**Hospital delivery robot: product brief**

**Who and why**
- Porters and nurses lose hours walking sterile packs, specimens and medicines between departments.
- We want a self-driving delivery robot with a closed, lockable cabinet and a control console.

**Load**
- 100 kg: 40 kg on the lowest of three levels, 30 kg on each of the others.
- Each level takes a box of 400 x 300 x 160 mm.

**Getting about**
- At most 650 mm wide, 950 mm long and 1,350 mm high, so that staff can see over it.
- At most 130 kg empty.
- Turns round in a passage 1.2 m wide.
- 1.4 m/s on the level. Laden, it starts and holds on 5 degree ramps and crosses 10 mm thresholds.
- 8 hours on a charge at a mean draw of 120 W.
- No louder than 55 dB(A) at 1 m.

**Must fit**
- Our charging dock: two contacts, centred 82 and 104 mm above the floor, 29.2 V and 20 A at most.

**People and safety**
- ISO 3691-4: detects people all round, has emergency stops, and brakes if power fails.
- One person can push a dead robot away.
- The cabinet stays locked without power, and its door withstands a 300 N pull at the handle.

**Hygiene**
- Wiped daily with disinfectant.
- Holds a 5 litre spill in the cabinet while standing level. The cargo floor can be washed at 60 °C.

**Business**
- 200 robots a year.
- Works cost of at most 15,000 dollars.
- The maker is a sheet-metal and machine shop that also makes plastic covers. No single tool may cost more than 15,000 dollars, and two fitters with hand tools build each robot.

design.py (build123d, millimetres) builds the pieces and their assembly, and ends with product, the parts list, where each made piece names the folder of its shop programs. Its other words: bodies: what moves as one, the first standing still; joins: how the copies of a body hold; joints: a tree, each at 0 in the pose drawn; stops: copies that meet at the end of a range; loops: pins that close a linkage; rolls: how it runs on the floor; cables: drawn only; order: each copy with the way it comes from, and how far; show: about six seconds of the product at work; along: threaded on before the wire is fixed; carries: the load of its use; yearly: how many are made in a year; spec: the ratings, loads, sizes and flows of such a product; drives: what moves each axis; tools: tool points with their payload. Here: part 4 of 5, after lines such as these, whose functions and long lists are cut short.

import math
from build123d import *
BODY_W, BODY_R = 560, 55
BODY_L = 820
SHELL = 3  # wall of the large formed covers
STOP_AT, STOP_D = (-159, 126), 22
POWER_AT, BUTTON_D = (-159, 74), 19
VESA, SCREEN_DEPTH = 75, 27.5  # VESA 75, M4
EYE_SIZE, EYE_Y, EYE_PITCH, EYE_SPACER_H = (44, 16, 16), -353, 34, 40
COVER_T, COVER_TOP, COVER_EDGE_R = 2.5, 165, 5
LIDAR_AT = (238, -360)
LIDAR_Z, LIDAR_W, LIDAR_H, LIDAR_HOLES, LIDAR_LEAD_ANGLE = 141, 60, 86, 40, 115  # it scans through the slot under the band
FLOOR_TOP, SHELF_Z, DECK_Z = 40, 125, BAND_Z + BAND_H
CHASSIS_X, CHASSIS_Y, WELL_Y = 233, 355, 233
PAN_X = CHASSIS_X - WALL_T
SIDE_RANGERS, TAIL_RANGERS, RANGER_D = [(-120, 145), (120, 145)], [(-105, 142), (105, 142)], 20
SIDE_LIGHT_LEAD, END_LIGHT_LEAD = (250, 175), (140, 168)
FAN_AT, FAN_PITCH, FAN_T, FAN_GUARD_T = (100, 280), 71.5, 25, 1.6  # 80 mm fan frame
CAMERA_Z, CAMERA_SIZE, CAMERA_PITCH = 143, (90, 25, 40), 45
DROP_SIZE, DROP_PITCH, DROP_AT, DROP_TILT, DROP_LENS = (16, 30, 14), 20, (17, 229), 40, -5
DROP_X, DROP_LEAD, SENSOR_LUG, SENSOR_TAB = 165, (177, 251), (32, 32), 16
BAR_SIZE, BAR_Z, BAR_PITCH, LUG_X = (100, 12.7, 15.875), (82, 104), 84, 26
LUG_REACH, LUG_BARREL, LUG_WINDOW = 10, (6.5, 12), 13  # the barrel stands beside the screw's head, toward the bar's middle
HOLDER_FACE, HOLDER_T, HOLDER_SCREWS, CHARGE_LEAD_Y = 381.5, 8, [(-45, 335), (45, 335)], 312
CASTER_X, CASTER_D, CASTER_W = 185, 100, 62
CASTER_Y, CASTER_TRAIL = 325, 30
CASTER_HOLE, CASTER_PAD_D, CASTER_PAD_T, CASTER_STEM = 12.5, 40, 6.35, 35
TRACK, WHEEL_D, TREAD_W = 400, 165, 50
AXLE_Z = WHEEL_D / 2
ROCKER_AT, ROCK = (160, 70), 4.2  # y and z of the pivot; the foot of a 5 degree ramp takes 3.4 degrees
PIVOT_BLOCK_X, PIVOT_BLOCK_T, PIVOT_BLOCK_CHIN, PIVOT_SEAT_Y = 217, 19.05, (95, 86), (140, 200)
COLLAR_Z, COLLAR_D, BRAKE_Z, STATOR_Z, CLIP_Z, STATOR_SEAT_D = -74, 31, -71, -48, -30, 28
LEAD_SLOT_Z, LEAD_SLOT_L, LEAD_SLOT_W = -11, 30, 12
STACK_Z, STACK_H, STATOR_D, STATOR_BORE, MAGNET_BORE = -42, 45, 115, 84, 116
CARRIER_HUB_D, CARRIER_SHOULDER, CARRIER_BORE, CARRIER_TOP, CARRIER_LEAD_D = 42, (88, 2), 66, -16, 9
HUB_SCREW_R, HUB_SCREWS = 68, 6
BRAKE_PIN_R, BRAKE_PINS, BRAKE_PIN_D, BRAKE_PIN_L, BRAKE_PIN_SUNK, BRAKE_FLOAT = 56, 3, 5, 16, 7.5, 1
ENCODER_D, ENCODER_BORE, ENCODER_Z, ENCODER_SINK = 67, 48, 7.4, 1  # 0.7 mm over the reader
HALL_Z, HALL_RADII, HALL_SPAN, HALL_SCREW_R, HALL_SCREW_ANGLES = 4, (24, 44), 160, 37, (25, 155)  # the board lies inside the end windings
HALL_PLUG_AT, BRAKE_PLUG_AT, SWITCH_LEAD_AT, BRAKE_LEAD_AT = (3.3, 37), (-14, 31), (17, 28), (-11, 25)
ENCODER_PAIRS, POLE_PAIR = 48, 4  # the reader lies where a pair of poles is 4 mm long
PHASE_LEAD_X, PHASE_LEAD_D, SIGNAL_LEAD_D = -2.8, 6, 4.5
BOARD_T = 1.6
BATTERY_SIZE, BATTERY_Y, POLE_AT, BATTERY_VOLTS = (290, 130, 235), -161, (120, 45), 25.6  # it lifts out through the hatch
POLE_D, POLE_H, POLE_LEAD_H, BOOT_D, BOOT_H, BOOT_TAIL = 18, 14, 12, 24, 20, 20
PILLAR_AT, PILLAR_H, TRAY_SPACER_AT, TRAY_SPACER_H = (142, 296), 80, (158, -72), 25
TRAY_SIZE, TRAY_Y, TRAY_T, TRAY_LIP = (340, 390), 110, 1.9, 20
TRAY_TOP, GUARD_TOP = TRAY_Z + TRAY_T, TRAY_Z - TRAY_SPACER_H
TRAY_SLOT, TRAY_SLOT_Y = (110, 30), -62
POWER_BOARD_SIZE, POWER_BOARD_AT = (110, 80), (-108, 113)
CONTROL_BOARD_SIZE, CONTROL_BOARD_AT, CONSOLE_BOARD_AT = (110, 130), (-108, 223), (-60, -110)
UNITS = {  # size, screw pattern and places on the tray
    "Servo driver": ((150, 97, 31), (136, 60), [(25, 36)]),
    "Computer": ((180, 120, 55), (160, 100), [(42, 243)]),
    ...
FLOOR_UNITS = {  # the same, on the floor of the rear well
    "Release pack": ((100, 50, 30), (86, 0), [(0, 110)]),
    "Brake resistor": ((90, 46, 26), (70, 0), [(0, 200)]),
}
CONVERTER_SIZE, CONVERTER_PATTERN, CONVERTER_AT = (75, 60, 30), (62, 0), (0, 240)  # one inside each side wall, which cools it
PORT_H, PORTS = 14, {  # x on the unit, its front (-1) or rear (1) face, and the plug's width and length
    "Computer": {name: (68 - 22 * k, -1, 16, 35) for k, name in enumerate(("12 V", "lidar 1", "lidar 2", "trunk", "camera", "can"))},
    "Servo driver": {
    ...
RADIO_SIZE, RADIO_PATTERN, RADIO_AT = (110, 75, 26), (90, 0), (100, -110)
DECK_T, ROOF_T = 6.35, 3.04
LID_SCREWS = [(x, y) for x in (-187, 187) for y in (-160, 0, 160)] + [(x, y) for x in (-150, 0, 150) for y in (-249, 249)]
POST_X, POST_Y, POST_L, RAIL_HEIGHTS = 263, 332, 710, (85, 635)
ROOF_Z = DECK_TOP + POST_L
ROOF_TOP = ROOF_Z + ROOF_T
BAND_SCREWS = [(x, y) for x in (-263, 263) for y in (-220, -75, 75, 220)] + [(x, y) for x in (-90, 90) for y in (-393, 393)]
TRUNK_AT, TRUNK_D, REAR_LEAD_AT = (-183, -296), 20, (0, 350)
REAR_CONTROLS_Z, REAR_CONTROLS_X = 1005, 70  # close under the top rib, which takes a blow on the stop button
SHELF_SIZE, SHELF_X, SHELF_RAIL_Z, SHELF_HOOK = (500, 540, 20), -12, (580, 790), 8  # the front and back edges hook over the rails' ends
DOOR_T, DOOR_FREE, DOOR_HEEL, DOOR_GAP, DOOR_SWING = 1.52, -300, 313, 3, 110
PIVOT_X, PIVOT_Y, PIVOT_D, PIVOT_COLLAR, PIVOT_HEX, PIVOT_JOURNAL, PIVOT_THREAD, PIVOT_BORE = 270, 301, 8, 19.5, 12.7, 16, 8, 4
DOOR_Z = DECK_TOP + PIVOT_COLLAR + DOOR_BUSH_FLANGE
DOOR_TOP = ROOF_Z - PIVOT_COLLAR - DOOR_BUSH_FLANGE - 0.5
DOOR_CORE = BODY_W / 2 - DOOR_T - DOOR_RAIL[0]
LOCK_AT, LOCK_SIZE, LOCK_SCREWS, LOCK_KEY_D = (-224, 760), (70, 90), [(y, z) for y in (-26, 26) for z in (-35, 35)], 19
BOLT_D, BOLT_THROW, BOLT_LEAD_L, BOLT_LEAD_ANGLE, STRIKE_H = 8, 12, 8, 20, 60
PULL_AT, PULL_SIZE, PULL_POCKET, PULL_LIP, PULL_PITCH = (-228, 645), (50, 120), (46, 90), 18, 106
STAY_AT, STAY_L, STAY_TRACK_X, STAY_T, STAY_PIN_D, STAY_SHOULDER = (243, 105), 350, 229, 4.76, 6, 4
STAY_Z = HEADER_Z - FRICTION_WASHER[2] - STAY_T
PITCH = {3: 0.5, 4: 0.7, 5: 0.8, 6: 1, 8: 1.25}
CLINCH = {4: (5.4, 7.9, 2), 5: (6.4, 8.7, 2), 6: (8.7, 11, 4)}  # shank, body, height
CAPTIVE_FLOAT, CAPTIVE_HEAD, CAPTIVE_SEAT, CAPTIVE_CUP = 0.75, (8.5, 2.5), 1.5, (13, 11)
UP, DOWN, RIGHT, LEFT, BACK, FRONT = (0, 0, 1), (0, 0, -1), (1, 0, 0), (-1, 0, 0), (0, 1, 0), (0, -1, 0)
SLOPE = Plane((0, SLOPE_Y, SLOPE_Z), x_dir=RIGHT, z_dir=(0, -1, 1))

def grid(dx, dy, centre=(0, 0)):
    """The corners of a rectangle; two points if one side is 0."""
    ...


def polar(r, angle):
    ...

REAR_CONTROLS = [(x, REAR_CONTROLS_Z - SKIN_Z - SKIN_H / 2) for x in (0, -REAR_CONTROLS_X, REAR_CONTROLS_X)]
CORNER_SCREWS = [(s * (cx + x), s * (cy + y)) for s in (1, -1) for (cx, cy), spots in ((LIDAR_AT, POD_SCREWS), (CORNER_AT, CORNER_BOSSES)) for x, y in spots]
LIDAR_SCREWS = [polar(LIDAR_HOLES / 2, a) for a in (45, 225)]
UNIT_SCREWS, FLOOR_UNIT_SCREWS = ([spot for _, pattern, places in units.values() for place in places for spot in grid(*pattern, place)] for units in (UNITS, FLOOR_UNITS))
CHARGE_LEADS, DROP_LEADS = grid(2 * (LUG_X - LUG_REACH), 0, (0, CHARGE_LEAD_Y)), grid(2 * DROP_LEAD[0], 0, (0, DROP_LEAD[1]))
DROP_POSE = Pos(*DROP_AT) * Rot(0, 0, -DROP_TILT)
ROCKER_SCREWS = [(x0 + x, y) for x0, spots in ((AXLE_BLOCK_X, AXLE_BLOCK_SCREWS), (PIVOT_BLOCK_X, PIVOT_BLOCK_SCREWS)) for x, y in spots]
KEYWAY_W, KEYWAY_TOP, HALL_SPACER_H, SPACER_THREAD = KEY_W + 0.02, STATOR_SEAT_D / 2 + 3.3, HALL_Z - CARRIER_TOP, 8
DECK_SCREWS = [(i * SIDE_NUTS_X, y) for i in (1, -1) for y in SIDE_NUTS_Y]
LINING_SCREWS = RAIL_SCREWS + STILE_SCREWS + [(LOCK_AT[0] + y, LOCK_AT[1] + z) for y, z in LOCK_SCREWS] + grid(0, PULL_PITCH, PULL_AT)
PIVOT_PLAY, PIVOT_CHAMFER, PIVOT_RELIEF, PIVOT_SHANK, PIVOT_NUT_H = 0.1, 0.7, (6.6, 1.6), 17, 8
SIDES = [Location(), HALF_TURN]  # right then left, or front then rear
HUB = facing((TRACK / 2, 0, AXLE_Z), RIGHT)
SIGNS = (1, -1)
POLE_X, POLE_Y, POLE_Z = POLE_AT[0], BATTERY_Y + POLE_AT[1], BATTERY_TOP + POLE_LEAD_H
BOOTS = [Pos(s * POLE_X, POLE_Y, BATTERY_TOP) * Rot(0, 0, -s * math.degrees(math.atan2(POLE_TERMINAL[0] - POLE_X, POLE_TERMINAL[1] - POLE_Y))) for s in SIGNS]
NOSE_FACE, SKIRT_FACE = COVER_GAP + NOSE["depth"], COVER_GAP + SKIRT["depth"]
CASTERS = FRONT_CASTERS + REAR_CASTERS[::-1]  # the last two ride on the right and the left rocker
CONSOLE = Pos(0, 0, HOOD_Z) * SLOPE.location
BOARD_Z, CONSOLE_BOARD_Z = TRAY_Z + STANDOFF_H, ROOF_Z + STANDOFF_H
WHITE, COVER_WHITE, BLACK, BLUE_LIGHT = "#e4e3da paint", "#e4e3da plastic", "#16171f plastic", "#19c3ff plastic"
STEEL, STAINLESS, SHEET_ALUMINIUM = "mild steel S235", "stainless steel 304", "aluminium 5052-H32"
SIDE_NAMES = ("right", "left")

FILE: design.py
def some(name, first, last=None):
    """Copies first to last; with one number, copies 1 to first."""
    first, last = (1, first) if last is None else (first, last)
    return [f"{name}-{k}" for k in range(first, last + 1)]


def share(name, each, k):
    """The k-th set (from 0) of so many copies."""
    return some(name, k * each + 1, (k + 1) * each)


def made(name, material, finish, **more):
    return {name: {"folder": name.lower().replace(" ", "_"), "material": material, "finish": finish, **more}}


def bought(name, sold_as, finish, material, grams, threads=(), **more):
    return {name: {"bought": sold_as, "finish": finish, "material": material, "grams": grams, **({"threads": list(threads)} if threads else {}), **more}}


def standard(sold_as, *names, **more):
    return {name: {"bought": sold_as, **more} for name in names}


def thread(d, spots, z0, z1, male=False, pitch=None):
    return [{"male": male, "d": d, "pitch": pitch or PITCH[d], "from": [x, y, z0], "to": [x, y, z1]} for x, y in spots]


def tray_unit(name, sold_as, finish, material, grams):
    return bought(name, sold_as, finish, material, grams, thread(4, grid(*{**UNITS, **FLOOR_UNITS}[name][1]), 0, 8))


def converter_unit(name, output):
    return bought(name, f"potted DC converter with flying leads, 18 to 36 V in, {output} out", "aluminium", "aluminium", 230, thread(4, grid(*CONVERTER_PATTERN), 0, 8))


def stud_spacer(name, height, grams):
    return bought(name, f"hexagon spacer M3 x {height}, male and female", "nickel", "brass", grams, thread(3, CENTRE, 0, 8) + thread(3, CENTRE, height, height + 6, True))


def pillar(name, height, grams):
    return bought(name, f"hexagon spacer M5 x {height}", "aluminium", "aluminium", grams, thread(5, CENTRE, 0, 12) + thread(5, CENTRE, height, height - 12))


def hard_clinch_nut(name):
    return bought(name, "self-clinching nut M4 for stainless sheet, precipitation-hardened stainless steel", "stainless steel", "stainless steel", 0.65, thread(4, CENTRE, CLINCH[4][2], -0.9))


CENTRE = [(0, 0)]
CASTER = "twin-wheel swivel caster 100 mm, 110 kg, stem M12"
MOTOR = "frameless outer-rotor servo motor 128 x 45, 24 V 250 W, 15 N m, 27 slots, 30 poles, three Hall switches in its slots"
BRAKE = "spring-applied brake 24 V 12 W, 16 N m, with a floating disc of two friction faces for three drive pins"
PANEL_SCREW = f"self-clinching captive panel screw M4, spring-loaded, floating {CAPTIVE_FLOAT} mm each way"
BOLT_LOCK = "motor-driven bolt lock 24 V 8 W, 50 N, locked without power, with door switch and key override"

PIECES = {
    **made("Chassis pan", STEEL, "black paint"), **made("Side wall", STEEL, "black paint"), **made("End wall", STEEL, "black paint"),
    **made("Wheel guard", STEEL, "black paint"), **made("Sensor lug", STEEL, "black paint"), **made("Caster pad", STEEL, "black paint"),
    **made("Shaft boss", STEEL, "black paint"), **made("Shoulder boss", STEEL, "black paint"),
    **made("Rocker shaft", "stainless steel 303", "stainless steel"), **made("Rocker spacer", "aluminium 6061-T6", "aluminium"),
    **made("Axle block", "aluminium 6061-T6", "aluminium"), **made("Pivot block", "aluminium 6061-T6", "aluminium"),
    **made("Rocker plate", "aluminium 6061-T6", "aluminium"), **made("Axle cap", "structural steel S355", "zinc steel"),
    **made("Axle", "alloy steel 42CrMo4", "blackened steel"), **made("Drum", "aluminium 6061-T6", "aluminium"),
    **made("Hub cover", "aluminium 6061-T6", "aluminium"), **made("Stator carrier", "aluminium 6061-T6", "aluminium"), **made("Tread", "rubber NBR", "#35363c rubber"),
    **made("Hall board", "FR4", "green plastic"), **made("Power board", "FR4", "green plastic"), **made("Control board", "FR4", "green plastic"),
    **made("Lidar pod", "ABS", BLACK), **made("Corner piece", "ABS", BLACK), **made("Charge holder", "PA12", BLACK),
    **made("Charge bar", "copper", "nickel"),
    **made("Nose", "ABS", COVER_WHITE), **made("Tail", "ABS", COVER_WHITE), **made("Skirt", "ABS", COVER_WHITE), **made("Diffuser", "PC", BLUE_LIGHT),
    **made("Battery tray", STEEL, "zinc steel"), **made("Battery strap", STEEL, "zinc steel"), **made("Tray", SHEET_ALUMINIUM, "aluminium"),
    **made("Deck", SHEET_ALUMINIUM, "aluminium"), **made("Band", "ABS", COVER_WHITE),
    **made("Hatch lid", SHEET_ALUMINIUM, "aluminium"), **made("Hatch gasket", "foam", "black rubber"),
    **made("Post", "aluminium 6063-T6", "aluminium"), **made("Rail", "aluminium 6063-T6", "aluminium"),
    **made("Liner side", STAINLESS, "stainless steel"), **made("Liner back", STAINLESS, "stainless steel"),
    **made("Liner floor", "HDPE", COVER_WHITE), **made("Tub stand", STAINLESS, "stainless steel"), **made("Sill", STAINLESS, "stainless steel"),
    **made("Shelf", STAINLESS, "stainless steel"), **made("Shelf rail", STAINLESS, "stainless steel"),
    **made("Shelf rim", "rubber NBR", "grey rubber"), **made("Stiffener", STAINLESS, "stainless steel"), **made("Liner angle", STAINLESS, "stainless steel"), **made("Header", STAINLESS, "stainless steel"),
    **made("Door skin", SHEET_ALUMINIUM, WHITE), **made("Side skin", SHEET_ALUMINIUM, WHITE),
    **made("Front panel", "ABS", COVER_WHITE), **made("Rear panel", "ABS", COVER_WHITE), **made("Panel rib", "ABS", COVER_WHITE),
    **made("Roof plate", SHEET_ALUMINIUM, "aluminium"), **made("Pivot doubler", STEEL, "zinc steel"),
    **made("Pivot pin", "stainless steel 303", "stainless steel"), **made("Strike", "stainless steel 430", "stainless steel"),
    **made("Door pan", SHEET_ALUMINIUM, WHITE), **made("Door rail", "aluminium 6061-T6", "aluminium"), **made("Door lining", SHEET_ALUMINIUM, "aluminium"),
    **made("Door stile", "aluminium 6061-T6", "aluminium"), **made("Stay block", "aluminium 6061-T6", "aluminium"),
    **made("Gasket", "foam", "grey rubber"), **made("Stay bracket", STAINLESS, "stainless steel"), **made("Stay", STAINLESS, "stainless steel"),
    **made("Hood", "ABS", COVER_WHITE), **made("Hood rail", "ABS", COVER_WHITE), **made("Fascia", "PC", BLACK),
    **made("Screen bracket", SHEET_ALUMINIUM, "aluminium"), **made("Roof cap", "PA12", WHITE),
    **made("Screen gasket", "foam", "black rubber"), **made("Cap gasket", "foam", "black rubber"),

    **bought("Caster stem", CASTER, "zinc steel", "steel", 120, thread(12, CENTRE, SHELF_Z, SHELF_Z + CASTER_STEM, True, 1.75)),
    **bought("Caster fork", CASTER, "#2c2d33 plastic", "PA6", 210), **bought("Caster wheels", CASTER, "#3c3d44 plastic", "PA6", 340),
    **bought("Stator", MOTOR, "copper", "steel", 1890), **bought("Magnet ring", MOTOR, "steel", "steel", 750),
    **bought("Brake body", BRAKE, "blackened steel", "steel", 950),
    **bought("Brake disc", BRAKE, "steel", "steel", 300),
    **bought("Encoder ring", f"magnetic encoder ring {ENCODER_D} x {ENCODER_BORE}, {ENCODER_PAIRS} pairs of poles", "#3a3230 plastic", "ferrite", 25),
    **bought("Axle seal", "two-hole cable sealing insert for a 13 mm bore", "black rubber", "rubber NBR", 2),
    **bought("Key", "parallel key DIN 6885 A 8x7x32", "steel", "steel", 13),
    **bought("Circlip", "circlip DIN 471 28x1.5", "blackened steel", "spring steel", 3, flexible=True),
    **bought("Rocker bush", "flanged sintered bronze bush 3/4 x 7/8 x 3/4 inch", "bronze", "sintered bronze", 22),
    **bought("Shaft washer", "large washer ISO 7093 M8", "zinc steel", "steel", 6),
    **bought("Shaft screw", "flanged button head screw M8 x 20, flange 17.8", "blackened steel", "steel", 12, thread(8, CENTRE, 0, -20, True)),
    **bought("Door bush", "flanged plain bush 8x10x15, acetal", "#d8d2b0 plastic", "acetal (POM)", 1),
    **bought("Wall bush", "snap cable bush for a 16 mm hole, panels to 2.7 mm", "black plastic", "PA6", 1),
    **bought("Cable bush", "snap cable bush for a 16 mm hole, panels to 3.5 mm", "black plastic", "PA6", 1),
    **bought("Roof bush", "split snap cable bush for a 32 mm hole, panels to 3.2 mm", "black plastic", "PA6", 2),
    **bought("Lidar", "safety laser scanner 270 degrees, protective field 5 m, eight field sets on four select inputs, two safety outputs, Ethernet, 24 V 4 W", "#101018 plastic", "PC", 250, thread(3, LIDAR_SCREWS, 0, 6)),
    **bought("Drop sensor", "time-of-flight sensor 8 x 8 zones, 45 degrees, 5 V 0.4 W, M8 socket", "black plastic", "ABS", 12, thread(3, grid(0, DROP_PITCH), DROP_SIZE[2] / 2, -DROP_SIZE[2] / 2)),
    **bought("Front camera", "time-of-flight depth camera 850 nm, USB 5 V 1.5 W", "black plastic", "aluminium", 20, thread(3, grid(EYE_PITCH, 0), 0, 8)),
    **stud_spacer("Camera spacer", EYE_SPACER_H, 8), **stud_spacer("Hall spacer", HALL_SPACER_H, 4),
    **bought("Depth camera", "depth camera USB 5 V 2.5 W", "black plastic", "aluminium", 120, thread(3, grid(CAMERA_PITCH, 0), 0, 8)),
    **bought("Ranger", "ultrasonic ranger 5 V 0.1 W, 3.3 V output, M8 socket, in a rubber sleeve, for a 20 mm hole", "#303038 plastic", "rubber EPDM", 12),
    **bought("Speaker", "speaker 80 mm 8 ohm 5 W", "black plastic", "steel", 140, thread(4, grid(FAN_PITCH, FAN_PITCH), 0, 8)),
    **bought("Fan", "fan 80x25 24 V 2 W with threaded corners", "black plastic", "PBT-GF30", 85, thread(4, grid(FAN_PITCH, FAN_PITCH), 0, FAN_T)),
    **bought("Fan guard", "wire fan guard 80 mm", "chrome", "steel", 20),
    **bought("LED strip", "self-adhesive LED strip 24 V 4 W, 300 mm, with a moulded-on lead of 1.2 m", "white plastic", "silicone", 12),
    **bought("Side light", "LED light bar 24 V 8 W, 600 mm, opal, M8 socket", BLUE_LIGHT, "PC", 170),
    **bought("Nose post", "bond-on standoff M4 x 40.5", "white plastic", "ABS", 4, thread(4, CENTRE, COVER_T - NOSE_FACE, COVER_T - NOSE_FACE + 12)),
    **bought("Skirt post", "bond-on standoff M4 x 14.5", "white plastic", "ABS", 2, thread(4, CENTRE, COVER_T - SKIRT_FACE, COVER_T - SKIRT_FACE + 12)),
    **bought("Screen post", "bond-on standoff M4 x 24.5", "white plastic", "ABS", 3, thread(4, CENTRE, SHELL - SCREEN_DEPTH, SHELL - SCREEN_DEPTH + 12)),
    **bought("Battery", "LiFePO4 battery 25.6 V 50 Ah 100 A, with protection circuit, thermistors and charge gauge on CAN", "#27406e plastic", "ABS", 12000),
    **bought("Battery pad", "self-adhesive foam strip 260 x 40 x 6", "black rubber", "foam", 10),
    **bought("Pole boot", "rubber boot for a battery pole of 18 mm and a cable of 10 mm2", "black rubber", "rubber EPDM", 7),
    **bought("Cable lug", "tubular ring lug M5 for 4 mm2, angled 90 degrees", "tin", "copper", 3),
    **pillar("Pillar", PILLAR_H, 18), **pillar("Tray spacer", TRAY_SPACER_H, 5),
    **tray_unit("Servo driver", "two-axis servo driver 20 to 50 V, 2 x 15 A rated, 30 A peak, CAN, safe torque off, quick stop, brake chopper, brake contact, encoder and Hall signals looped through", "#202226 paint", "aluminium", 450),
    **tray_unit("Computer", "fanless computer 12 V 45 W", "#55585e paint", "aluminium", 1300),
    **tray_unit("Contactor", "DC contactor 80 A with mirror contact, coil 18 to 32 V 2 W", "black plastic", "PA6", 150),
    **tray_unit("Safety relay", "configurable safety relay 24 V 6 W with a speed and direction module for two axes: test pulses, twelve inputs, four safety outputs with delay, four field-select outputs",
                "#e8c020 plastic", "PC", 380),
    **converter_unit("Converter 12 V", "12 V 100 W"), **converter_unit("Converter 24 V", "24 V 120 W"),
    **tray_unit("Inertial unit", "inertial unit 24 V 0.5 W, CAN", "#c03020 paint", "aluminium", 45),
    **tray_unit("Main fuse", "bolt-down fuse 60 A 58 V in its holder", "black plastic", "PA6", 60),
    **tray_unit("Key fuse", "blade fuse 2 A 58 V in its holder", "black plastic", "PA6", 15),
    **tray_unit("Branch fuse", "blade fuse 25 A 58 V in its holder", "black plastic", "PA6", 15),
    **tray_unit("Minus bar", "covered busbar 100 A, two studs M6", "black plastic", "PA6", 60),
    **tray_unit("Charge diode", "ideal diode 60 V 40 A", "#202226 paint", "aluminium", 50),
    **tray_unit("Release pack", "NiMH standby battery 24 V 0.6 Ah, with its own charger for 18 to 36 V, thermistor and 2 A fuse", "#27406e plastic", "ABS", 320),
    **tray_unit("Brake resistor", "brake resistor 3.3 ohm 100 W in an aluminium case", "#b89a40 paint", "aluminium", 160),
    **bought("Radio", "Wi-Fi client with lift radio and two Ethernet ports, 24 V 6 W", "#55585e paint", "aluminium", 260, thread(4, grid(*RADIO_PATTERN), 0, 8)),
    **bought("Antenna", "self-adhesive antenna 2.4 and 5 GHz", "black plastic", "ABS", 6),
    **bought("Roof grommet", "slit sealing grommet for a 10 mm hole and two leads of 1.8 mm", "black rubber", "rubber EPDM", 1),
    **bought("Trunk socket", "bulkhead socket M20 with keyed angled plug, 13 poles of 5 A and 4 shielded ones", "nickel", "brass", 70, thread(TRUNK_D, CENTRE, 0, -14, True, 1.5)),
    **hard_clinch_nut("Liner nut"), **hard_clinch_nut("Header nut"),
    **bought("Slot nut", "slot nut 8, M5", "zinc steel", "steel", 9, thread(5, CENTRE, 1.2, -5.5)),
    **bought("Lock case", BOLT_LOCK, "zinc steel", "steel", 260, thread(4, LOCK_SCREWS, 0, 9)), **bought("Lock bolt", BOLT_LOCK, "stainless steel", "stainless steel", 22),
    **bought("Pivot nut", "sleeve nut M8x1, 11 across flats, 8 high", "zinc steel", "steel", 4, thread(PIVOT_THREAD, CENTRE, 0, PIVOT_NUT_H, pitch=1)),
    **bought("Door pull", "flush pull 58 x 128 with a finger lip, screwed from behind", "#9a9ca0 plastic", "ABS", 45,
             thread(4, grid(0, PULL_PITCH), DOOR_CORE - BODY_W / 2, DOOR_CORE - BODY_W / 2 + 9)),
    **bought("Door magnet", "neodymium block magnet N35 40 x 8 x 8, 75 N on 2 mm sheet", "nickel", "steel", 19),
    **bought("Stay pin", "low-head shoulder screw 6 x 4, M5, hardened and nickel plated", "nickel", "alloy steel 42CrMo4", 4, thread(5, CENTRE, 0, -STAY_T, True)),
    **bought("Slider pin", "low-head shoulder screw 6 x 6.5, M5, hardened and nickel plated", "nickel", "alloy steel 42CrMo4", 4, thread(5, CENTRE, 0, -STAY_T, True)),
    **bought("Hood retainer", PANEL_SCREW, "stainless steel", "stainless steel", 6),
    **bought("Hood screw", PANEL_SCREW, "stainless steel", "stainless steel", 2, thread(4, CENTRE, ROOF_T, ROOF_T + 6, True)),
    **bought("Screen", "touch panel computer 10.1 inch, front IP65, 24 V 12 W, VESA 75", "#6a6ab8 plastic", "glass", 900, thread(4, grid(VESA, VESA), -SCREEN_DEPTH, 8 - SCREEN_DEPTH)),
    **bought("Reader", "card reader with keypad, 5 V 1 W, 3.3 V output", "#d6d6d2 plastic", "ABS", 80),
    **bought("Stop button", "emergency stop button 22 mm, IP65 with its panel seal, two break contacts, 24 V 3 A", "#c0281e plastic", "PA6", 45, thread(STOP_D, CENTRE, 0, -16, True, 1)),
    **bought("Push button", "push button 19 mm, IP65 with its panel seal, 24 V 2 A", "stainless steel", "stainless steel", 22, thread(BUTTON_D, CENTRE, 0, -16, True, 1)),
    **bought("Key switch", "key switch 19 mm, two poles, three positions (run, off, push), key held in push, 24 V 2 A", "stainless steel", "stainless steel", 28, thread(BUTTON_D, CENTRE, 0, -16, True, 1)),
    **bought("Stop button nut", "panel nut M22x1", "black plastic", "PA6", 2, thread(STOP_D, CENTRE, 0, 5, pitch=1)),
    **bought("Button nut", "panel nut M19x1", "nickel", "brass", 3, thread(BUTTON_D, CENTRE, 0, 3, pitch=1)),

    **standard("BEARING 6005", "Cover bearing inner", "Cover bearing outer"), **standard("BEARING 6004", "Drum bearing inner", "Drum bearing outer"),
    **standard("ORING 125x2", "Hub seal"), **standard("ISO7040 M12", "Caster nut"),
    **standard("CLINCH M6", "Deck nut"), **standard("CLINCH M5", "Strap nut"),
    **standard("STANDOFF M3x10", "Board standoff"), **standard("INSERT M4x8", "Holder insert", "Rib insert", "Hood insert"),
    **standard("ISO2338 8x16", "Deck dowel"), **standard("ISO2338 5x12", "Panel peg"), **standard("ISO2338 5x16", "Brake pin"),
    **standard("TAPPING 3.5x13", "Corner screw", "Roof cap screw"),
    **standard("NYLON M6", "Friction washer"), **standard("DIN137 M6", "Wave washer"), **standard("ISO10642 M3x10", "Lid screw"),
    **standard("ISO7380 M3x8", "Hall screw", "Board screw", "Lidar screw", "Drop sensor screw", "Camera screw", "Spacer screw"),
    **standard("ISO7380 M4x8", "Unit screw", "Band screw", "Radio screw", "Lining screw", "Roof screw", "Screen screw"),
    **standard("ISO7380 M4x10", "Holder screw", "Fan screw", "Rib screw", "Screen post screw", "Floor unit screw", "Converter screw"),
    **standard("ISO7380 M4x12", "Liner screw", "Cover screw", "Stay bracket screw"), **standard("ISO7380 M4x16", "Hub screw", "Bar screw"),
    **standard("ISO7380 M5x8", "Lug screw"), **standard("ISO7380 M5x10", "Strap screw", "Pillar screw", "Skin screw"),
    **standard("ISO7380 M6x14", "Deck screw"), **standard("ISO4762 M6x20", "Clamp screw"), **standard("ISO4762 M6x35", "Rocker screw"),
    **standard("ISO7380 M8x20", "Post screw", "Rail screw"), **standard("ISO4762 M12x16", "Rocker stop"), **standard("ISO4035 M12", "Rocker stop nut"),
}


def one_each(k, *names):
    return [f"{name}-{k + 1}" for name in names]


BODIES = {"frame": ["Chassis pan-1"]}
JOINTS, JOINS = [], []
for k, (side, s) in enumerate(zip(SIDE_NAMES, SIGNS)):
    BODIES[f"{side} rocker"] = [
        *one_each(k, "Axle block", "Pivot block", "Rocker plate", "Axle cap", "Axle", "Axle seal", "Key", "Brake body", "Stator carrier", "Stator", "Circlip", "Hall board"),
        *one_each(k, "Cover bearing inner", "Drum bearing inner"), *one_each(k + 2, "Caster stem", "Caster nut"),
        *share("Rocker bush", 2, k), *share("Rocker screw", len(ROCKER_SCREWS), k), *share("Clamp screw", 4, k), *share("Hall spacer", 2, k), *share("Hall screw", 2, k)]
    BODIES[f"{side} wheel"] = [
        *one_each(k, "Drum", "Tread", "Magnet ring", "Encoder ring", "Hub cover", "Hub seal", "Brake disc", "Cover bearing outer", "Drum bearing outer"),
        *share("Hub screw", HUB_SCREWS, k), *share("Brake pin", BRAKE_PINS, k)]
    JOINTS += [
        {"name": f"{side} suspension", "type": "hinge", "on": "frame", "moves": f"{side} rocker", "at": [s * PIVOT_BLOCK_X, *ROCKER_AT], "axis": RIGHT, "range": [-ROCK, ROCK], "holds_by": "load"},
        {"name": f"{side} wheel", "type": "hinge", "on": f"{side} rocker", "moves": f"{side} wheel", "at": [s * TRACK / 2, 0, AXLE_Z], "axis": RIGHT}]
    JOINS += [[*one_each(k, a, b), how] for a, b, how in (
        ("Cover bearing outer", "Hub cover", "press"), ("Drum bearing outer", "Drum", "press"), ("Axle seal", "Axle", "press"), ("Tread", "Drum", "glue"),
        ("Magnet ring", "Drum", "glue"), ("Encoder ring", "Drum", "glue"), ("Stator", "Stator carrier", "glue"))]
    JOINS += [[pin, f"Hub cover-{k + 1}", "press"] for pin in share("Brake pin", BRAKE_PINS, k)]
    JOINS += [[bush, block, "press"] for bush, block in zip(share("Rocker bush", 2, k), one_each(k, "Axle block", "Pivot block"))]
for k, ((x, y), carrier) in enumerate(zip(CASTERS, ("frame", "frame", "right rocker", "left rocker"))):
    BODIES[f"caster {k + 1} fork"], BODIES[f"caster {k + 1} wheels"] = one_each(k, "Caster fork"), one_each(k, "Caster wheels")
    JOINTS += [
        {"name": f"caster {k + 1} swivel", "type": "hinge", "on": carrier, "moves": f"caster {k + 1} fork", "at": [x, y, SHELF_Z - 15], "axis": UP},
        {"name": f"caster {k + 1} roll", "type": "hinge", "on": f"caster {k + 1} fork", "moves": f"caster {k + 1} wheels", "at": [x, y + CASTER_TRAIL, CASTER_D / 2], "axis": RIGHT}]
BODIES["door"] = [
    "Door pan-1", "Door lining-1", "Gasket-1", "Lock case-1", "Door pull-1", "Door magnet-1", "Stay block-1", "Stay bracket-1",
    *some("Door rail", 2), *some("Door stile", 2), *some("Door bush", 2), *some("Lining screw", len(LINING_SCREWS)), *some("Stay bracket screw", 2)]
BODIES["bolt"], BODIES["stay"] = ["Lock bolt-1"], ["Stay-1", "Stay pin-1", "Slider pin-1", "Wave washer-1", *some("Friction washer", 2)]
JOINTS += [
    {"name": "door", "type": "hinge", "on": "frame", "moves": "door", "at": [PIVOT_X, PIVOT_Y, DOOR_Z + 8], "axis": UP, "range": [0, DOOR_SWING], "after": {"bolt": BOLT_THROW},
     "holds_by": ["Friction washer-2", "Header-1"]},
    {"name": "bolt", "type": "slide", "on": "door", "moves": "bolt", "at": [PIVOT_X, DOOR_FREE + 10, LOCK_AT[1]], "axis": BACK, "range": [0, BOLT_THROW]},
    {"name": "stay", "type": "hinge", "on": "door", "moves": "stay", "at": [*STAY_AT, STAY_Z - 2], "axis": UP}]


def joined(how, piece, *others):
    return [[other, piece, how] for other in others]

# Of the press joins, nuts, standoffs and the hood screws' retainers are clinched, cable bushes snap in and inserts are knurled and heat-set
# Screws in metal threads go in with medium threadlocker, but those that touch ABS have a dry nylon patch instead; the captive hood screws go in dry.
JOINS += [
    # MIG fillets: walls, guards and lugs are stitched from inside, the pads and bosses are welded all round
    *joined("weld", "Chassis pan-1", *some("Side wall", 2), *some("End wall", 2), *some("Wheel guard", 2), *some("Caster pad", 2)),
    *[[*one_each(k, "Wheel guard", "Side wall"), "weld"] for k in range(2)], ["Shaft boss-1", "Side wall-1", "weld"], ["Shoulder boss-1", "Side wall-2", "weld"],
    *[join for k in range(2) for join in joined("weld", f"End wall-{k + 1}", *share("Sensor lug", 2, k))],
    *joined("press", "Chassis pan-1", *some("Strap nut", 2), *some("Cable bush", 2)),
    *joined("press", "Side wall-1", *some("Deck nut", 4), *some("Wall bush", 3)), *joined("press", "Side wall-2", *some("Deck nut", 5, 8), *some("Wall bush", 4, 6)),
    *joined("press", "End wall-1", *some("Wall bush", 7, 9)), *joined("press", "End wall-2", *some("Wall bush", 10, 15)),
    ["Battery pad-1", "Battery strap-1", "glue"], *joined("press", "Battery-1", *some("Pole boot", 2)),
    *joined("press", "Charge holder-1", *some("Holder insert", 2)),
    *joined("glue", "Nose-1", *some("Nose post", 4), "LED strip-1", "Diffuser-1"), *joined("glue", "Tail-1", *some("Nose post", 5, 8), "LED strip-2", "Diffuser-2"),
    *joined("glue", "Skirt-1", *some("Skirt post", 4), "Side light-1"), *joined("glue", "Skirt-2", *some("Skirt post", 5, 8), "Side light-2"),
    *joined("press", "Skirt-1", *some("Ranger", 2)), *joined("press", "Skirt-2", *some("Ranger", 3, 4)), *joined("press", "Tail-1", *some("Ranger", 5, 6)),
    *joined("press", "Tray-1", *some("Board standoff", 8)),
    *joined("press", "Roof plate-1", *some("Board standoff", 9, 12), *some("Roof bush", 2), *some("Hood retainer", 6)),
    *joined("press", "Deck-1", *some("Deck dowel", 2), *some("Panel peg", 4)), ["Hatch gasket-1", "Hatch lid-1", "glue"],
    # spot welds; the ends of header and sill are TIG welded
    *[join for k in range(2) for join in joined("weld", f"Liner side-{k + 1}", "Liner back-1", "Header-1", "Sill-1", *some("Liner angle", 4)[k::2], *some("Shelf rail", 4)[k::2])],
    ["Liner floor-1", "Hatch lid-1", "rests"], ["Tub stand-1", "Liner floor-1", "rests"],
    *[[*one_each(k, "Stiffener", "Shelf"), "weld"] for k in range(2)],
    *[[*one_each(k, "Shelf rim", "Shelf"), "glue"] for k in range(2)],
    *[[f"Shelf-{k + 1}", rail, "rests"] for k in range(2) for rail in share("Shelf rail", 2, k)],
    *joined("press", "Liner angle-1", "Liner nut-6", "Liner nut-8"), *joined("press", "Liner angle-2", "Liner nut-5", "Liner nut-7"),
    *joined("press", "Liner angle-3", "Liner nut-2", "Liner nut-4"), *joined("press", "Liner angle-4", "Liner nut-1", "Liner nut-3"),
    *joined("glue", "Front panel-1", *some("Panel rib", 3)), *joined("glue", "Rear panel-1", *some("Panel rib", 4, 6)),
    *joined("press", "Panel rib-3", "Rib insert-1", "Rib insert-3"), *joined("press", "Panel rib-6", "Rib insert-2", "Rib insert-4"),
    *joined("glue", "Door pan-1", *some("Door rail", 2), *some("Door stile", 2), "Stay block-1", "Door pull-1"), ["Door bush-1", "Door rail-1", "press"], ["Door bush-2", "Door rail-2", "press"],
    *joined("press", "Header-1", *some("Header nut", 3)), *joined("glue", "Door lining-1", "Gasket-1", "Door magnet-1"),
    *joined("glue", "Hood-1", *some("Hood rail", 2), "Fascia-1", *some("Screen post", 4), *some("Antenna", 2)), ["Reader-1", "Fascia-1", "glue"],
    ["Screen gasket-1", "Screen-1", "glue"], ["Cap gasket-1", "Roof cap-1", "glue"], ["Roof grommet-1", "Hood-1", "press"],
    *joined("press", "Hood rail-1", *some("Hood insert", 3)), *joined("press", "Hood rail-2", *some("Hood insert", 4, 6)),
]


def put(pieces, way=None, travel=30):
    return {"put": [pieces] if isinstance(pieces, str) else pieces, **({"from": list(way), "travel": travel} if way else {})}


def lead_in(pieces, *moves):
    """A way in of several straight moves, given from the place outward."""
    return {"put": [pieces] if isinstance(pieces, str) else pieces, "path": [list(move) for move in moves]}


def from_inside(pieces, inward, reach=45):
    """Down into the open chassis, clear of its flanges, and then out to a wall."""
    return lead_in(pieces, [reach * v for v in inward], (0, 0, 310))


def group(name, *steps):
    return {"group": name, "steps": list(steps)}


def against(way):
    return tuple(-v for v in way)


def rocker(k):
    """Its screws are tightened on the bench, with a shaft through both bushes."""
    out, name = (SIGNS[k], 0, 0), SIDE_NAMES[k]
    inner, outer = share("Rocker bush", 2, k)
    return [
        group(f"{name} axle block", put(one_each(k, "Axle block")), put(inner, against(out))),
        group(f"{name} pivot block", put(one_each(k, "Pivot block")), put(outer, out)),
        group(f"{name} rocker", put(one_each(k, "Rocker plate")), put(f"@{name} axle block", DOWN), put(f"@{name} pivot block", DOWN), put(share("Rocker screw", len(ROCKER_SCREWS), k), UP, 40)),
        lead_in(f"@{name} rocker", (0, 0, 150), (0, -30, 0), (-28 * SIGNS[k], 0, 0), (0, 0, 160)),
    ]


def drive_module(k):
    """It goes in from below, and comes out the same way for a new tread."""
    out, name = (SIGNS[k], 0, 0), SIDE_NAMES[k]
    inward = against(out)
    return [
        group(f"{name} drum", put(one_each(k, "Drum")), put(one_each(k, "Tread"), inward, 115),
              put(one_each(k, "Drum bearing inner", "Drum bearing outer"), inward, 110), put(one_each(k, "Encoder ring"), inward, 100), put(one_each(k, "Magnet ring"), inward, 90)),
        group(f"{name} cover", put(one_each(k, "Hub cover")), put(one_each(k, "Hub seal"), out, 15), put(one_each(k, "Cover bearing inner", "Cover bearing outer"), out, 20),
              put(share("Brake pin", BRAKE_PINS, k), out, 20)),
        group(f"{name} stator", put(one_each(k, "Stator carrier")), put(one_each(k, "Stator"), out, 40), put(share("Hall spacer", 2, k), out)),
        group(
            f"{name} drive",
            put(one_each(k, "Axle")), put(one_each(k, "Key"), UP, 20), put(one_each(k, "Brake body", "Brake disc"), out, 105),
            put(f"@{name} stator", out, 80), put(one_each(k, "Circlip"), out, 60), put(one_each(k, "Hall board"), out), put(share("Hall screw", 2, k), out),
            put(f"@{name} drum", out, 115), put(f"@{name} cover", inward, 65), put(one_each(k, "Axle seal"), inward),
            put(share("Hub screw", HUB_SCREWS, k), inward, 55)),
        put(f"@{name} drive", DOWN, 170), put(one_each(k, "Axle cap"), DOWN, 80), put(share("Clamp screw", 4, k), DOWN, 80),
    ]


def base_covers(k):
    side, end, cover = (SIGNS[k], 0, 0), (0, -SIGNS[k], 0), ("Nose-1", "Tail-1")[k]
    return [
        group(f"skirt {k + 1}", put(one_each(k, "Skirt")), put(share("Skirt post", 4, k), against(side), 35), put(share("Ranger", 2, k), side), put(one_each(k, "Side light"), UP)),
        put(f"@skirt {k + 1}", side, 60), from_inside(share("Cover screw", 4, k + 2), against(side), 105),
        group(f"end cover {k + 1}", put(cover), put(share("Nose post", 4, k), against(end), 50), *[put(some("Ranger", 5, 6), end)] * k,
              put(one_each(k, "LED strip"), UP), put(one_each(k, "Diffuser"), UP, 40)),
        put(f"@end cover {k + 1}", end, 60), from_inside(share("Cover screw", 4, k), against(end)),
    ]


def end_panel(k):
    out, panel = (0, -SIGNS[k], 0), ("Front panel-1", "Rear panel-1")[k]
    controls = [put(["Stop button-2", "Push button-2", "Key switch-1"], out, 50), put(["Stop button nut-2", *some("Button nut", 2, 3)], against(out), 65)]
    return [
        group(f"panel {k + 1}", put(panel), put(share("Panel rib", 3, k), against(out), 65), put(some("Rib insert", 4)[k::2], UP), *controls * k),
        lead_in(f"@panel {k + 1}", (0, 0, 8), (0, 80 * out[1], 0)),
    ]


SLOPE_OUT, SLOPE_IN = tuple(SLOPE.z_dir), against(SLOPE.z_dir)
ORDER = [
    # chassis
    *[group(f"side wall {k + 1}", put(one_each(k, "Side wall")), put(boss, (s, 0, 0)), put(share("Deck nut", 4, k), DOWN))
      for k, (s, boss) in enumerate(zip(SIGNS, ("Shaft boss-1", "Shoulder boss-1")))],
    put("Chassis pan-1"), put(some("Strap nut", 2), DOWN), put(some("Caster pad", 2), UP),
    put("@side wall 1", RIGHT, 40), put("@side wall 2", LEFT, 40), put(some("Wheel guard", 2), UP, 310),
    put(some("End wall", 2), UP, 220), put(some("Sensor lug", 2), FRONT), put(some("Sensor lug", 3, 4), BACK),
    from_inside(some("Wall bush", 3), LEFT), from_inside(some("Wall bush", 4, 6), RIGHT), from_inside(some("Wall bush", 7, 9), BACK), from_inside(some("Wall bush", 10, 15), FRONT),
    put(some("Cable bush", 2), UP, 220), put(some("Tray spacer", 2), UP, 160), put(some("Pillar screw", 3, 4), DOWN, 160),
    # rockers and drives
    *rocker(0), *rocker(1), put("Rocker spacer-1", UP, 310), put("Rocker shaft-1", RIGHT, 490), put("Shaft washer-1", LEFT), put("Shaft screw-1", LEFT),
    *[step for k, s in enumerate(SIGNS) for step in (from_inside(one_each(k, "Rocker stop"), (-s, 0, 0), 100), put(one_each(k, "Rocker stop nut"), (s, 0, 0)))],
    *drive_module(0), *drive_module(1),
    # corners, sensors and casters
    put(some("Drop sensor", 2), FRONT, 40), put(some("Drop sensor", 3, 4), BACK, 40),
    *[put(share("Drop sensor screw", 2, k), way) for k, way in enumerate((LEFT, RIGHT, RIGHT, LEFT))],
    *[group(f"lidar {k + 1}", put(one_each(k, "Lidar pod")), put(one_each(k, "Lidar"), UP, 45), put(share("Lidar screw", 2, k), DOWN, 35)) for k in range(2)],
    put("@lidar 1", UP, 220), put("@lidar 2", UP, 220), put(some("Corner piece", 2), UP, 220), put(some("Corner screw", len(CORNER_SCREWS)), DOWN),
    group("charging bars", put("Charge holder-1"), put(some("Holder insert", 2), UP), put(some("Charge bar", 2), BACK), put(some("Bar screw", 4), FRONT, 70),
          put(some("Cable lug", 2), FRONT, 70), put(some("Lug screw", 2), FRONT, 70)),
    put("@charging bars", DOWN, 100), put(some("Holder screw", 2), UP, 230),
    put("Depth camera-1", BACK, 50), from_inside(some("Camera screw", 2), FRONT),
    group("fan", put("Fan-1"), put("Fan guard-1", FRONT), put(some("Fan screw", 9, 12), FRONT)),
    from_inside("Speaker-1", BACK), from_inside("@fan", FRONT), put(some("Fan screw", 4), FRONT), put(some("Fan screw", 5, 8), BACK),
    *base_covers(0), *base_covers(1),
    *[put(one_each(k, "Caster stem", "Caster fork", "Caster wheels"), DOWN, 140) for k in range(4)], put(some("Caster nut", 4), UP, 220),
    # supply and electronics
    from_inside("Converter 12 V-1", LEFT), from_inside("Converter 24 V-1", RIGHT), put(some("Converter screw", 2), RIGHT), put(some("Converter screw", 3, 4), LEFT),
    put("Battery tray-1", UP, 310), put("Battery-1", UP, 310), put(some("Pole boot", 2), UP, 80),  # the poles are covered whenever the strap goes on or comes off
    group("strap", put("Battery strap-1"), put("Battery pad-1", DOWN, 245)), put("@strap", UP, 310), put(some("Strap screw", 2), UP, 310),
    put(["Release pack-1", "Brake resistor-1", *some("Pillar", 2)], UP, 310), put(some("Floor unit screw", len(FLOOR_UNIT_SCREWS)) + some("Pillar screw", 2), DOWN),
    group("tray", put("Tray-1"), put(some("Board standoff", 8), DOWN),
          put([copy for name, (_, _, places) in UNITS.items() for copy in some(name, len(places))], UP, 60), put(some("Unit screw", len(UNIT_SCREWS)), DOWN),
          put(["Power board-1", "Control board-1"], UP, 60), put(some("Board screw", 8), UP)),
    put("@tray", UP, 160), put(some("Pillar screw", 5, 8), UP),
    # deck, liner and frame
    group("header", put("Header-1"), lead_in(some("Header nut", 3), (0, 0, -10), (-50, 0, 0))),
    group("liner", put("Liner back-1"), put(some("Liner side", 2), RIGHT), put(some("Liner angle", 4)[::2], BACK), put(some("Liner angle", 4)[1::2], FRONT),
          put(some("Shelf rail", 4), RIGHT, 530), put("Sill-1", RIGHT), put("@header", UP, 40), put(some("Liner nut", 4), DOWN), put(some("Liner nut", 5, 8), UP)),
    group("deck", put("Deck-1"), put(some("Deck dowel", 2) + some("Panel peg", 4), UP), put("Trunk socket-1", DOWN), put("Pivot pin-1", UP), put("Pivot nut-1", DOWN),
          put(some("Post", 4), UP), put(some("Post screw", 4), DOWN), put("@liner", UP, POST_L + 10), put(some("Liner screw", 4), DOWN),
          put("Band-1", DOWN, 40), put(some("Band screw", len(BAND_SCREWS)), DOWN, 140)),
    put("@deck", UP, 140), put(some("Deck screw", len(DECK_SCREWS)), UP),  # with the cargo floor out, these screws free the whole cabinet
    *[step for k in range(4) for step in (
        group(f"rail {k + 1}", put(one_each(k, "Rail")), put(f"Rail screw-{2 * k + 1}", RIGHT), put(f"Rail screw-{2 * k + 2}", LEFT)), put(f"@rail {k + 1}", UP, POST_L))],
    put(some("Slot nut", 14), UP, POST_L), put("Strike-1", RIGHT, 40), put(some("Skin screw", 13, 14), BACK),
    # cargo space
    group("lid", put("Hatch lid-1"), put("Hatch gasket-1", DOWN)), lead_in("@lid", (0, 0, 50), (500, 0, 0)), put(some("Lid screw", len(LID_SCREWS)), UP),
    lead_in("Liner floor-1", (0, 0, 45), (560, 0, 0)), lead_in("Tub stand-1", (0, 0, 45), (560, 0, 0)),
    *[step for k in range(2) for step in (
        group(f"shelf {k + 1}", put(one_each(k, "Shelf")), put(one_each(k, "Stiffener"), DOWN), put(one_each(k, "Shelf rim"), UP)), lead_in(f"@shelf {k + 1}", (0, 0, SHELF_HOOK + 2), (560, 0, 0)))],
    # door
    group("lock", put("Door stile-1"), put(["Lock case-1", "Lock bolt-1"], BACK, 60)),
    group("door", put("Door pan-1"), put(some("Door rail", 2), LEFT), put(["Stay block-1", "Door stile-2"], LEFT), put("@lock", LEFT),
          put("Door bush-1", DOWN), put("Door bush-2", UP), put("Door pull-1", RIGHT),
          put("Door lining-1", LEFT), put(some("Lining screw", len(LINING_SCREWS)), LEFT), put(["Gasket-1", "Door magnet-1"], LEFT)),
    lead_in("@door", (0, 0, 45), (60, 0, 0)),
    group("stay", put("Stay bracket-1"), put("Stay-1", UP), put("Stay pin-1", DOWN)),
    *[lead_in(pieces, (-90, 0, 0), (0, 0, 90)) for pieces in ("@stay", some("Stay bracket screw", 2))], lead_in("Friction washer-1", (-30, 0, 0), (0, 0, 60)),
    *[lead_in(piece, (0, 0, 14), (-15, 0, 0), (0, 0, 40)) for piece in ("Friction washer-2", "Wave washer-1", "Slider pin-1")],
    # skins and roof
    put("Door skin-1", RIGHT, 50), put("Side skin-1", LEFT, 50), put(some("Skin screw", 6), FRONT), put(some("Skin screw", 7, 12), BACK),
    *end_panel(0), *end_panel(1),
    group("front camera", put("Front camera-1"), put(some("Camera spacer", 2), DOWN)),
    group("roof", put("Roof plate-1"), put(some("Board standoff", 9, 12), DOWN), *[put(one_each(k, "Hood retainer", "Hood screw"), DOWN) for k in range(6)], put(some("Roof bush", 2), UP),
          put("Pivot pin-2", DOWN), put("Pivot doubler-1", UP), put("Pivot nut-2", UP), put("@front camera", UP), put(some("Spacer screw", 2), DOWN),
          put(["Radio-1", "Control board-2"], UP), put(some("Radio screw", 2), DOWN), put(some("Board screw", 9, 12), UP)),
    put("@roof", UP, 50), put(some("Post screw", 5, 8), UP), put(some("Roof screw", 7) + some("Rib screw", 4), UP),
    # console
    group("screen", put("Screen-1"), put("Screen gasket-1", SLOPE_OUT)), group("roof cap", put("Roof cap-1"), put("Cap gasket-1", DOWN)),
    group("console", put("Hood-1"), put(some("Hood rail", 2), DOWN), put(some("Hood insert", 6), DOWN), put("Fascia-1", SLOPE_OUT),
          put(["Stop button-1", "Push button-1", "Reader-1"], SLOPE_OUT, 50), put(["Stop button nut-1", "Button nut-1"], SLOPE_IN, 50),
          put(some("Screen post", 4), SLOPE_IN), put("@screen", SLOPE_IN, 60), put("Screen bracket-1", SLOPE_IN), put(some("Screen screw", 4) + some("Screen post screw", 4), SLOPE_IN),
          put([*some("Antenna", 2), "Roof grommet-1"], UP), put("@roof cap", UP), put(some("Roof cap screw", 2), DOWN)),
    put("@console", UP, 60),  # its captive screws are then driven through the open door
]


def cable(d, finish, *corners):
    """A cable through corners (x, y, z) or (body, x, y, z), each rounded to a little over three diameters."""
    bodies = [c[0] if len(c) == 4 else "frame" for c in corners]
    points = [Vector(*c[-3:]) for c in corners]
    ways = [(b - a).normalized() for a, b in zip(points, points[1:])]
    through = [(bodies[0], points[0], ways[0])]
    for body, point, before, after in zip(bodies[1:], points[1:], ways, ways[1:]):
        reach = 3.1 * d * math.tan(math.radians(before.get_angle(after)) / 2)
        through += [(body, point - before * reach, before), (body, point + after * reach, after)] if reach > 0.01 else [(body, point, after)]
    through.append((bodies[-1], points[-1], ways[-1]))
    return {"d": d, "finish": finish, "through": [[body, [round(v, 2) for v in point], [round(v, 4) for v in way]] for body, point, way in through]}


def arch(d, finish, start, end, z, via=()):
    """Rises from the last corner of start to the height z, crosses over by the points via and comes down on the first corner of end."""
    return cable(d, finish, *start, *[(*spot[:2], z) for spot in (start[-1], *via, end[0])], *end)


def top_of(name, x=0, y=0, k=0):
    size, _, places = UNITS[name]
    return [(places[k][0] + x, places[k][1] + y, TRAY_TOP + size[2])]


def port_of(name, port, corner_y=None):
    """The corner behind a unit's plug, and the plug's tail."""
    (_, width, _), _, [(cx, cy)] = UNITS[name]
    x, side, plug_w, plug_l = PORTS[name][port]
    tail = cy + side * (width / 2 + plug_l)
    return [(cx + x, y, TRAY_TOP + PORT_H) for y in (corner_y or tail + side * (plug_w + 7), tail)]


def lead_of(k, end, dz=0):
    """The corner behind a converter's front (-1) or rear (1) end, and where the lead leaves it."""
    return [(SIGNS[k] * (PAN_X - 12), end * (CONVERTER_SIZE[0] / 2 + gap), CONVERTER_AT[1] + dz) for gap in (18 - dz / 2, 0)]


def numbered(name, count, first, step):
    return {f"{name} {k + 1}": (first[0] + k * step[0], first[1] + k * step[1]) for k in range(count)}


# Where the plugs stand on the boards. Each cable has a socket of its own, and only sockets with the same pins take the same plug.
POWER_PLUGS = {
    "feed": (-32, -22), "12 V": (-38, 20), "24 V": (-16, 20), "pack": (10, 24), "button": (24, 34), "sense": (37, 34), "brakes": (45, 6), "safe": (44, -10), "precharge": (34, -28),
}
CONTROL_PLUGS = {
    **numbered("light", 4, (-38, 58), (14, 0)), "fan": (18, 58), "lock": (34, 58),
    "supply": (-47, 46), **numbered("can", 4, (-48, 30), (0, -16)), "dock": (-48, -33), "sound": (-48, -45),
    **numbered("ranger", 6, (49, 49), (0, -10)), **numbered("drop", 4, (49, -12), (0, -12)),
    "trunk": (-30, -58), "relay": (-6, -56), "front": (9, -56), "rear": (23, -56), "reset": (36, -56), "reader": (35, -43),
}
PLUG_H = 8


def plug(spot, centre, z=BOARD_Z, x=0):
    return [(centre[0] + spot[0] + x, centre[1] + spot[1], z + BOARD_T + PLUG_H)]


def power(name, x=0):
    return plug(POWER_PLUGS[name], POWER_BOARD_AT, x=x)


def control(name, x=0):
    return plug(CONTROL_PLUGS[name], CONTROL_BOARD_AT, x=x)


def console(name, x=0):
    return plug(CONTROL_PLUGS[name], CONSOLE_BOARD_AT, CONSOLE_BOARD_Z, x)


def radio_port(x, side):
    return [(RADIO_AT[0] + x, RADIO_AT[1] + side * (RADIO_SIZE[1] / 2 + gap), ROOF_TOP + 12) for gap in (16, 0)]


def on_slope(spot, depth, onward=22):
    """The back of a part in the console, and a corner behind it."""
    return [tuple((CONSOLE * Pos(*spot, -d)).position) for d in (depth, depth + onward)]


RED, DARK, GREY, BLUE, YELLOW, ORANGE = "red rubber", "black rubber", "grey rubber", "blue rubber", "yellow rubber", "orange rubber"
HIGH, MIDDLE, LOW, LOWER, LOWEST = (DECK_Z - drop for drop in (10, 18, 26, 40, 54))  # runs under the deck
SIDE_RUN_X, END_RUN_Y, HOOD_RUN_Z = PAN_X - 11, TRAY_Y + TRAY_SIZE[1] / 2 + 10, ROOF_TOP + 52


def past_battery(x, from_y=-CHASSIS_Y):
    """The corners of the aisle at x that lie behind from_y. It leaves the battery's way up through the hatch free."""
    return [(x, y) for y in (BATTERY_Y - 90, BATTERY_Y + 90) if y > from_y]


def hub_cables(k):
    body = f"{SIDE_NAMES[k]} rocker"
    hub = lambda x, y, z: (body, *(SIDES[k] * HUB * Pos(x, y, z)).position)

    def to_driver(d, finish, port, *inside):
        """Out of the axle, round a free half loop that takes the rocker's swing, and up to the driver."""
        end = port_of("Servo driver", f"{port} {k + 1}", TRAY_SLOT_Y)
        x = end[0][0]
        out_y, radius = (SIDES[k] * HUB * Pos(inside[-1][0], 0, 0)).position.Y, 41
        moving = cable(d, finish, *[hub(*corner) for corner in inside], (body, x, out_y, AXLE_Z), (body, x, 25, AXLE_Z))
        fixed = cable(d, finish, (x, 25, AXLE_Z + 2 * radius), (x, TRAY_SLOT_Y, AXLE_Z + 2 * radius), *end)
        return {**moving, "through": [*moving["through"], ["frame", [x, 25 + radius, AXLE_Z + radius], list(UP)], *fixed["through"]]}

    return [
        to_driver(PHASE_LEAD_D, ORANGE, "phases", (PHASE_LEAD_X, STATOR_BORE / 2, -5), (PHASE_LEAD_X, 0, -5)),
        to_driver(SIGNAL_LEAD_D, GREY, "signals", (*HALL_PLUG_AT, HALL_Z), (*HALL_PLUG_AT, LEAD_SLOT_Z), (HALL_PLUG_AT[0], 0, LEAD_SLOT_Z)),
        cable(3, DARK, hub(*BRAKE_PLUG_AT, HALL_Z), hub(*BRAKE_PLUG_AT, HALL_Z - 6), hub(*BRAKE_LEAD_AT, CARRIER_TOP), hub(*BRAKE_LEAD_AT, STATOR_Z - 0.5)),
        cable(2.5, GREY, hub(*SWITCH_LEAD_AT, HALL_Z), hub(*SWITCH_LEAD_AT, LEAD_SLOT_Z), hub(*polar(STATOR_BORE / 2, 60), LEAD_SLOT_Z)),
    ]


def outer_cables(k):
    """Lidar, rangers, lights and drop sensors of the right side and the front, or of the left side and the rear."""
    s = SIGNS[k]
    turned = lambda *corners: [(s * x, s * y, z) for x, y, z in corners]
    aisle = lambda x, y: past_battery(s * x, s * y)
    lidar = lambda side: turned(*[tuple((Pos(*LIDAR_AT, LIDAR_Z + 16) * Rot(0, 0, LIDAR_LEAD_ANGLE) * Pos(r, side)).position) for r in (LIDAR_W / 2, 58)])
    drop = [(DROP_POSE * Pos(x, 10)).position for x in (-DROP_SIZE[0] / 2, -DROP_SIZE[0] / 2 - 14)]
    light_y, light_z = SIDE_LIGHT_LEAD
    strip_x, strip_z = END_LIGHT_LEAD
    return [
        arch(4.5, BLUE, lidar(-4.6), port_of("Computer", f"lidar {k + 1}"), LOW, aisle(205, LIDAR_AT[1])),
        arch(4.5, YELLOW, lidar(4.6), top_of("Safety relay", 28, -40 * s), MIDDLE, aisle(205, LIDAR_AT[1])),  # supply and safety outputs
        arch(4, YELLOW, lidar(0), top_of("Safety relay", 19, -40 * s), HIGH, aisle(200, LIDAR_AT[1])),  # field select
        *[arch(3, GREY, turned((CHASSIS_X + SKIRT_FACE - 16, y, z), (SIDE_RUN_X, y, z)), control(f"ranger {2 * k + j}"), LOWER, aisle(198, y))
          for j, (y, z) in enumerate(SIDE_RANGERS, 1)],
        arch(3, DARK, turned((CHASSIS_X + 3, light_y, light_z), (SIDE_RUN_X, light_y, light_z)), control(f"light {k + 1}"), MIDDLE, aisle(198, light_y)),
        arch(3, DARK, turned((strip_x, -CHASSIS_Y - 14, strip_z), (strip_x, -END_RUN_Y, strip_z)), control(f"light {k + 3}"), HIGH, aisle(190, -END_RUN_Y)),
        *[arch(3, GREY, turned(*[(j * (DROP_LEAD[0] - 2), -CHASSIS_Y - v.X, v.Y) for v in drop], (j * (DROP_LEAD[0] - 2), 20 - CHASSIS_Y, drop[1].Y)),
               control(f"drop {2 * k + n}"), LOWER, aisle(j * 190, -CHASSIS_Y)) for n, j in enumerate(SIGNS, 1)],
    ]


def from_pack(x):
    """From the release pack's front face, past the hubs' loops to under the tray's slot."""
    size, _, [(_, y)] = FLOOR_UNITS["Release pack"]
    face, low = y - size[1] / 2, FLOOR_TOP + 12
    return [(x, face, low), (x, face - 22, low), (x, face - 22, SHELF_Z), (x, TRAY_SLOT_Y, SHELF_Z)]


def from_resistor(x):
    """From the brake resistor's end, over the rockers' shaft to under the tray's slot."""
    size, _, [(_, y)] = FLOOR_UNITS["Brake resistor"]
    end, low = size[0] / 2, FLOOR_TOP + 12
    return [(end, y, low), (end + 17, y, low), (end + 17, y, SHELF_Z), (x, ROCKER_AT[0] - 30, SHELF_Z), (x, TRAY_SLOT_Y, SHELF_Z)]


def from_lug(k):
    """Out of a charging lug's barrel to under its bush in the shelf."""
    x, y = CHARGE_LEADS[k]
    return [(x, HOLDER_FACE - LUG_BARREL[1], BAR_Z[k]), (x, y, BAR_Z[k])]


def under_socket(x, y, drop=24):
    """A point beside the trunk's plug, under the deck."""
    return TRUNK_AT[0] + x, TRUNK_AT[1] + y, DECK_Z - drop


def from_socket(d, finish, x, drop, end):
    """From the trunk's plug, past the battery and down to a terminal."""
    start = under_socket(x, math.sqrt(100 - x**2), drop)
    return cable(d, finish, start, (*past_battery(start[0])[1], start[2]), (*end[0][:2], start[2]), *end)


def over_socket(x, y):
    return [(TRUNK_AT[0] + x, TRUNK_AT[1] + y, DECK_Z + 14)]


def rear_control(k, depth):
    """From the back of a control in the rear panel to under the roof's bush."""
    x, y = -REAR_CONTROLS[k][0], REAR_LEAD_AT[1]
    corners = [(x, BODY_L / 2 - depth), (x, y)] + [(math.copysign(6, x), y)] * bool(x)
    return [(*corner, REAR_CONTROLS_Z) for corner in corners]


def door_lead(finish, dx, dy, socket):
    """From the lock, inside the door and through the upper pivot; its crimped end is latched into the plug afterwards."""
    x, y, z, run = PIVOT_X + dx, PIVOT_Y + dy, LOCK_AT[1] - dy, HOOD_RUN_Z - 12 + dy
    return cable(1.3, finish, ("door", x, LOCK_AT[0] + LOCK_SIZE[0] / 2, z), ("door", x, y, z), ("door", x, y, DOOR_TOP - 60),
                 (x, y, ROOF_Z + PIVOT_SHANK + 6), (x - 30, y, run), (*socket[0][:2], run), *socket)


# Rails
#   25.6 V (20 to 29.2 V), 100 A: battery -> main fuse 60 A -> main contactor 1, and back by the minus bar, 10 mm2.
#   25.6 V, 0.1 A: main fuse -> key fuse 2 A -> trunk -> key switch -> trunk -> coil of contactor 1 -> minus bar. It needs no board to be live.
#   25.6 V, 30 A (60 A for 5 s): contactor 1 -> stop contactors 2 and 3 in series -> servo driver, 10 mm2. Its chopper feeds the brake resistor.
#   25.6 V, 12 A: contactor 1 -> branch fuse 2 -> power board, 4 mm2 -> both converters, the release pack's charger, and 100 ohms that precharge the servo driver.
#   29.2 V, 20 A in: charging bars -> charge diode -> branch fuse 1 -> main fuse, 4 mm2. The bars are dead off the dock, and the dock wakes a flat battery, key on or off.
#   24 V, 5 A: converter -> safety relay, which feeds lidars, stop contactors and brakes; and control board 1 -> lights and fan (a 1 A fuse each), inertial unit
#       and the servo driver's logic (1 A fuse, in the CAN cables), and by the trunk (2.5 A fuse) control board 2 -> screen, lock and radio (1 A each).
#   12 V, 8 A: converter -> computer, which feeds the rear camera.
#   5 V, 1 A: each control board's own regulator -> rangers, drop sensors, speaker, card reader, and the gates of its six switches.
# Each hub: three phases from the servo driver (orange); 5 V, the stator's Hall switches, encoder and brake by one signal cable (grey) to the Hall board.
# Control board 1: four lights, fan, speaker, six rangers, four drop sensors, the bars' voltage; CAN to computer, servo driver, inertial unit and the battery's gauge.
# Control board 2: lock, door switch, reader, front push button, and the supply of screen and radio. Both boards are alike, and each has some sockets empty.
# Ethernet: lidars -> computer -> trunk -> radio -> screen. By USB the rear camera goes to the computer, the front camera to the screen's.
# Stop, in two channels with a test pulse each: safety relay -> trunk -> front button -> rear button -> trunk -> safety relay; and both lidars' safety outputs.
#   The relay cuts the brakes' supply and calls the driver's quick stop at once. A clamp of 33 V on each Hall board lets the brakes close in 0.05 s.
#   After 0.1 s it takes the driver's torque off and opens contactors 2 and 3, whose mirror contacts it watches.
# Fields: each hub's encoder and Hall signals loop through the driver to the relay, which checks one against the other and selects the lidars' field by speed and direction.
#   Ahead it is 0.1 m long up to 0.1 m/s, 0.2 m to 0.3 m/s, 0.35 m to 0.6 m/s, 0.65 m to 1 m/s and 1.05 m to 1.4 m/s (0.2 s to react, 1.5 m/s2, and a margin).
#   Astern, where the relay allows 0.3 m/s at most, the first two hold; the eighth is for turning on the spot. The dock is met at 0.1 m/s, and its head lies under the scan.
# Brakes, 24 V 1 A: safety relay -> the driver's brake contact -> diode on the power board -> both signal cables. They close without power.
#   To push the robot: release pack -> the key switch's second pole, closed at "push" only -> rear push button, held down -> a break contact on the power board,
#   open whenever the robot is switched on -> second diode. The safety relay reads the button's line and the brakes' rail, and stops the robot if either is live unasked.
# The front push button resets the safety relay.
CABLES = [
    *hub_cables(0), *hub_cables(1), *outer_cables(0), *outer_cables(1),
    # battery
    *[cable(7, finish, tuple((boot * Pos(0, POLE_D / 2, POLE_LEAD_H)).position), (*top_of(name, y=-30)[0][:2], POLE_Z), *top_of(name, y=-30))
      for finish, boot, name in zip((DARK, RED), BOOTS, ("Minus bar", "Main fuse"))],
    arch(4, BLUE, [(0, POLE_Y, POLE_Z - 4)], control("can 4"), HIGH),
    arch(7, RED, top_of("Main fuse", y=30), top_of("Contactor", y=22), LOWER),
    # drives
    *[arch(7, RED, top_of("Contactor", y=-22, k=k), top_of("Contactor", y=22, k=k + 1), LOWEST) for k in range(2)],
    arch(7, RED, top_of("Contactor", y=-22, k=2), port_of("Servo driver", "plus"), LOWEST),
    arch(7, DARK, top_of("Minus bar", y=30), port_of("Servo driver", "minus"), LOWEST),
    arch(2.5, RED, power("precharge"), top_of("Contactor", 9, -22, 2), LOWER),
    cable(5, DARK, *from_resistor(port_of("Servo driver", "resistor")[0][0]), *port_of("Servo driver", "resistor", TRAY_SLOT_Y)),
    # charging
    arch(5, RED, from_lug(1), top_of("Charge diode", y=19), MIDDLE),
    arch(5, RED, top_of("Charge diode", y=-19), top_of("Branch fuse", y=-16), LOWEST),
    arch(5, RED, top_of("Branch fuse", y=16), top_of("Main fuse", 8, 30), LOWEST),
    arch(5, DARK, from_lug(0), top_of("Minus bar", -8, 30), LOW),
    arch(2.5, GREY, top_of("Charge diode", 9, 19), control("dock"), LOWER),
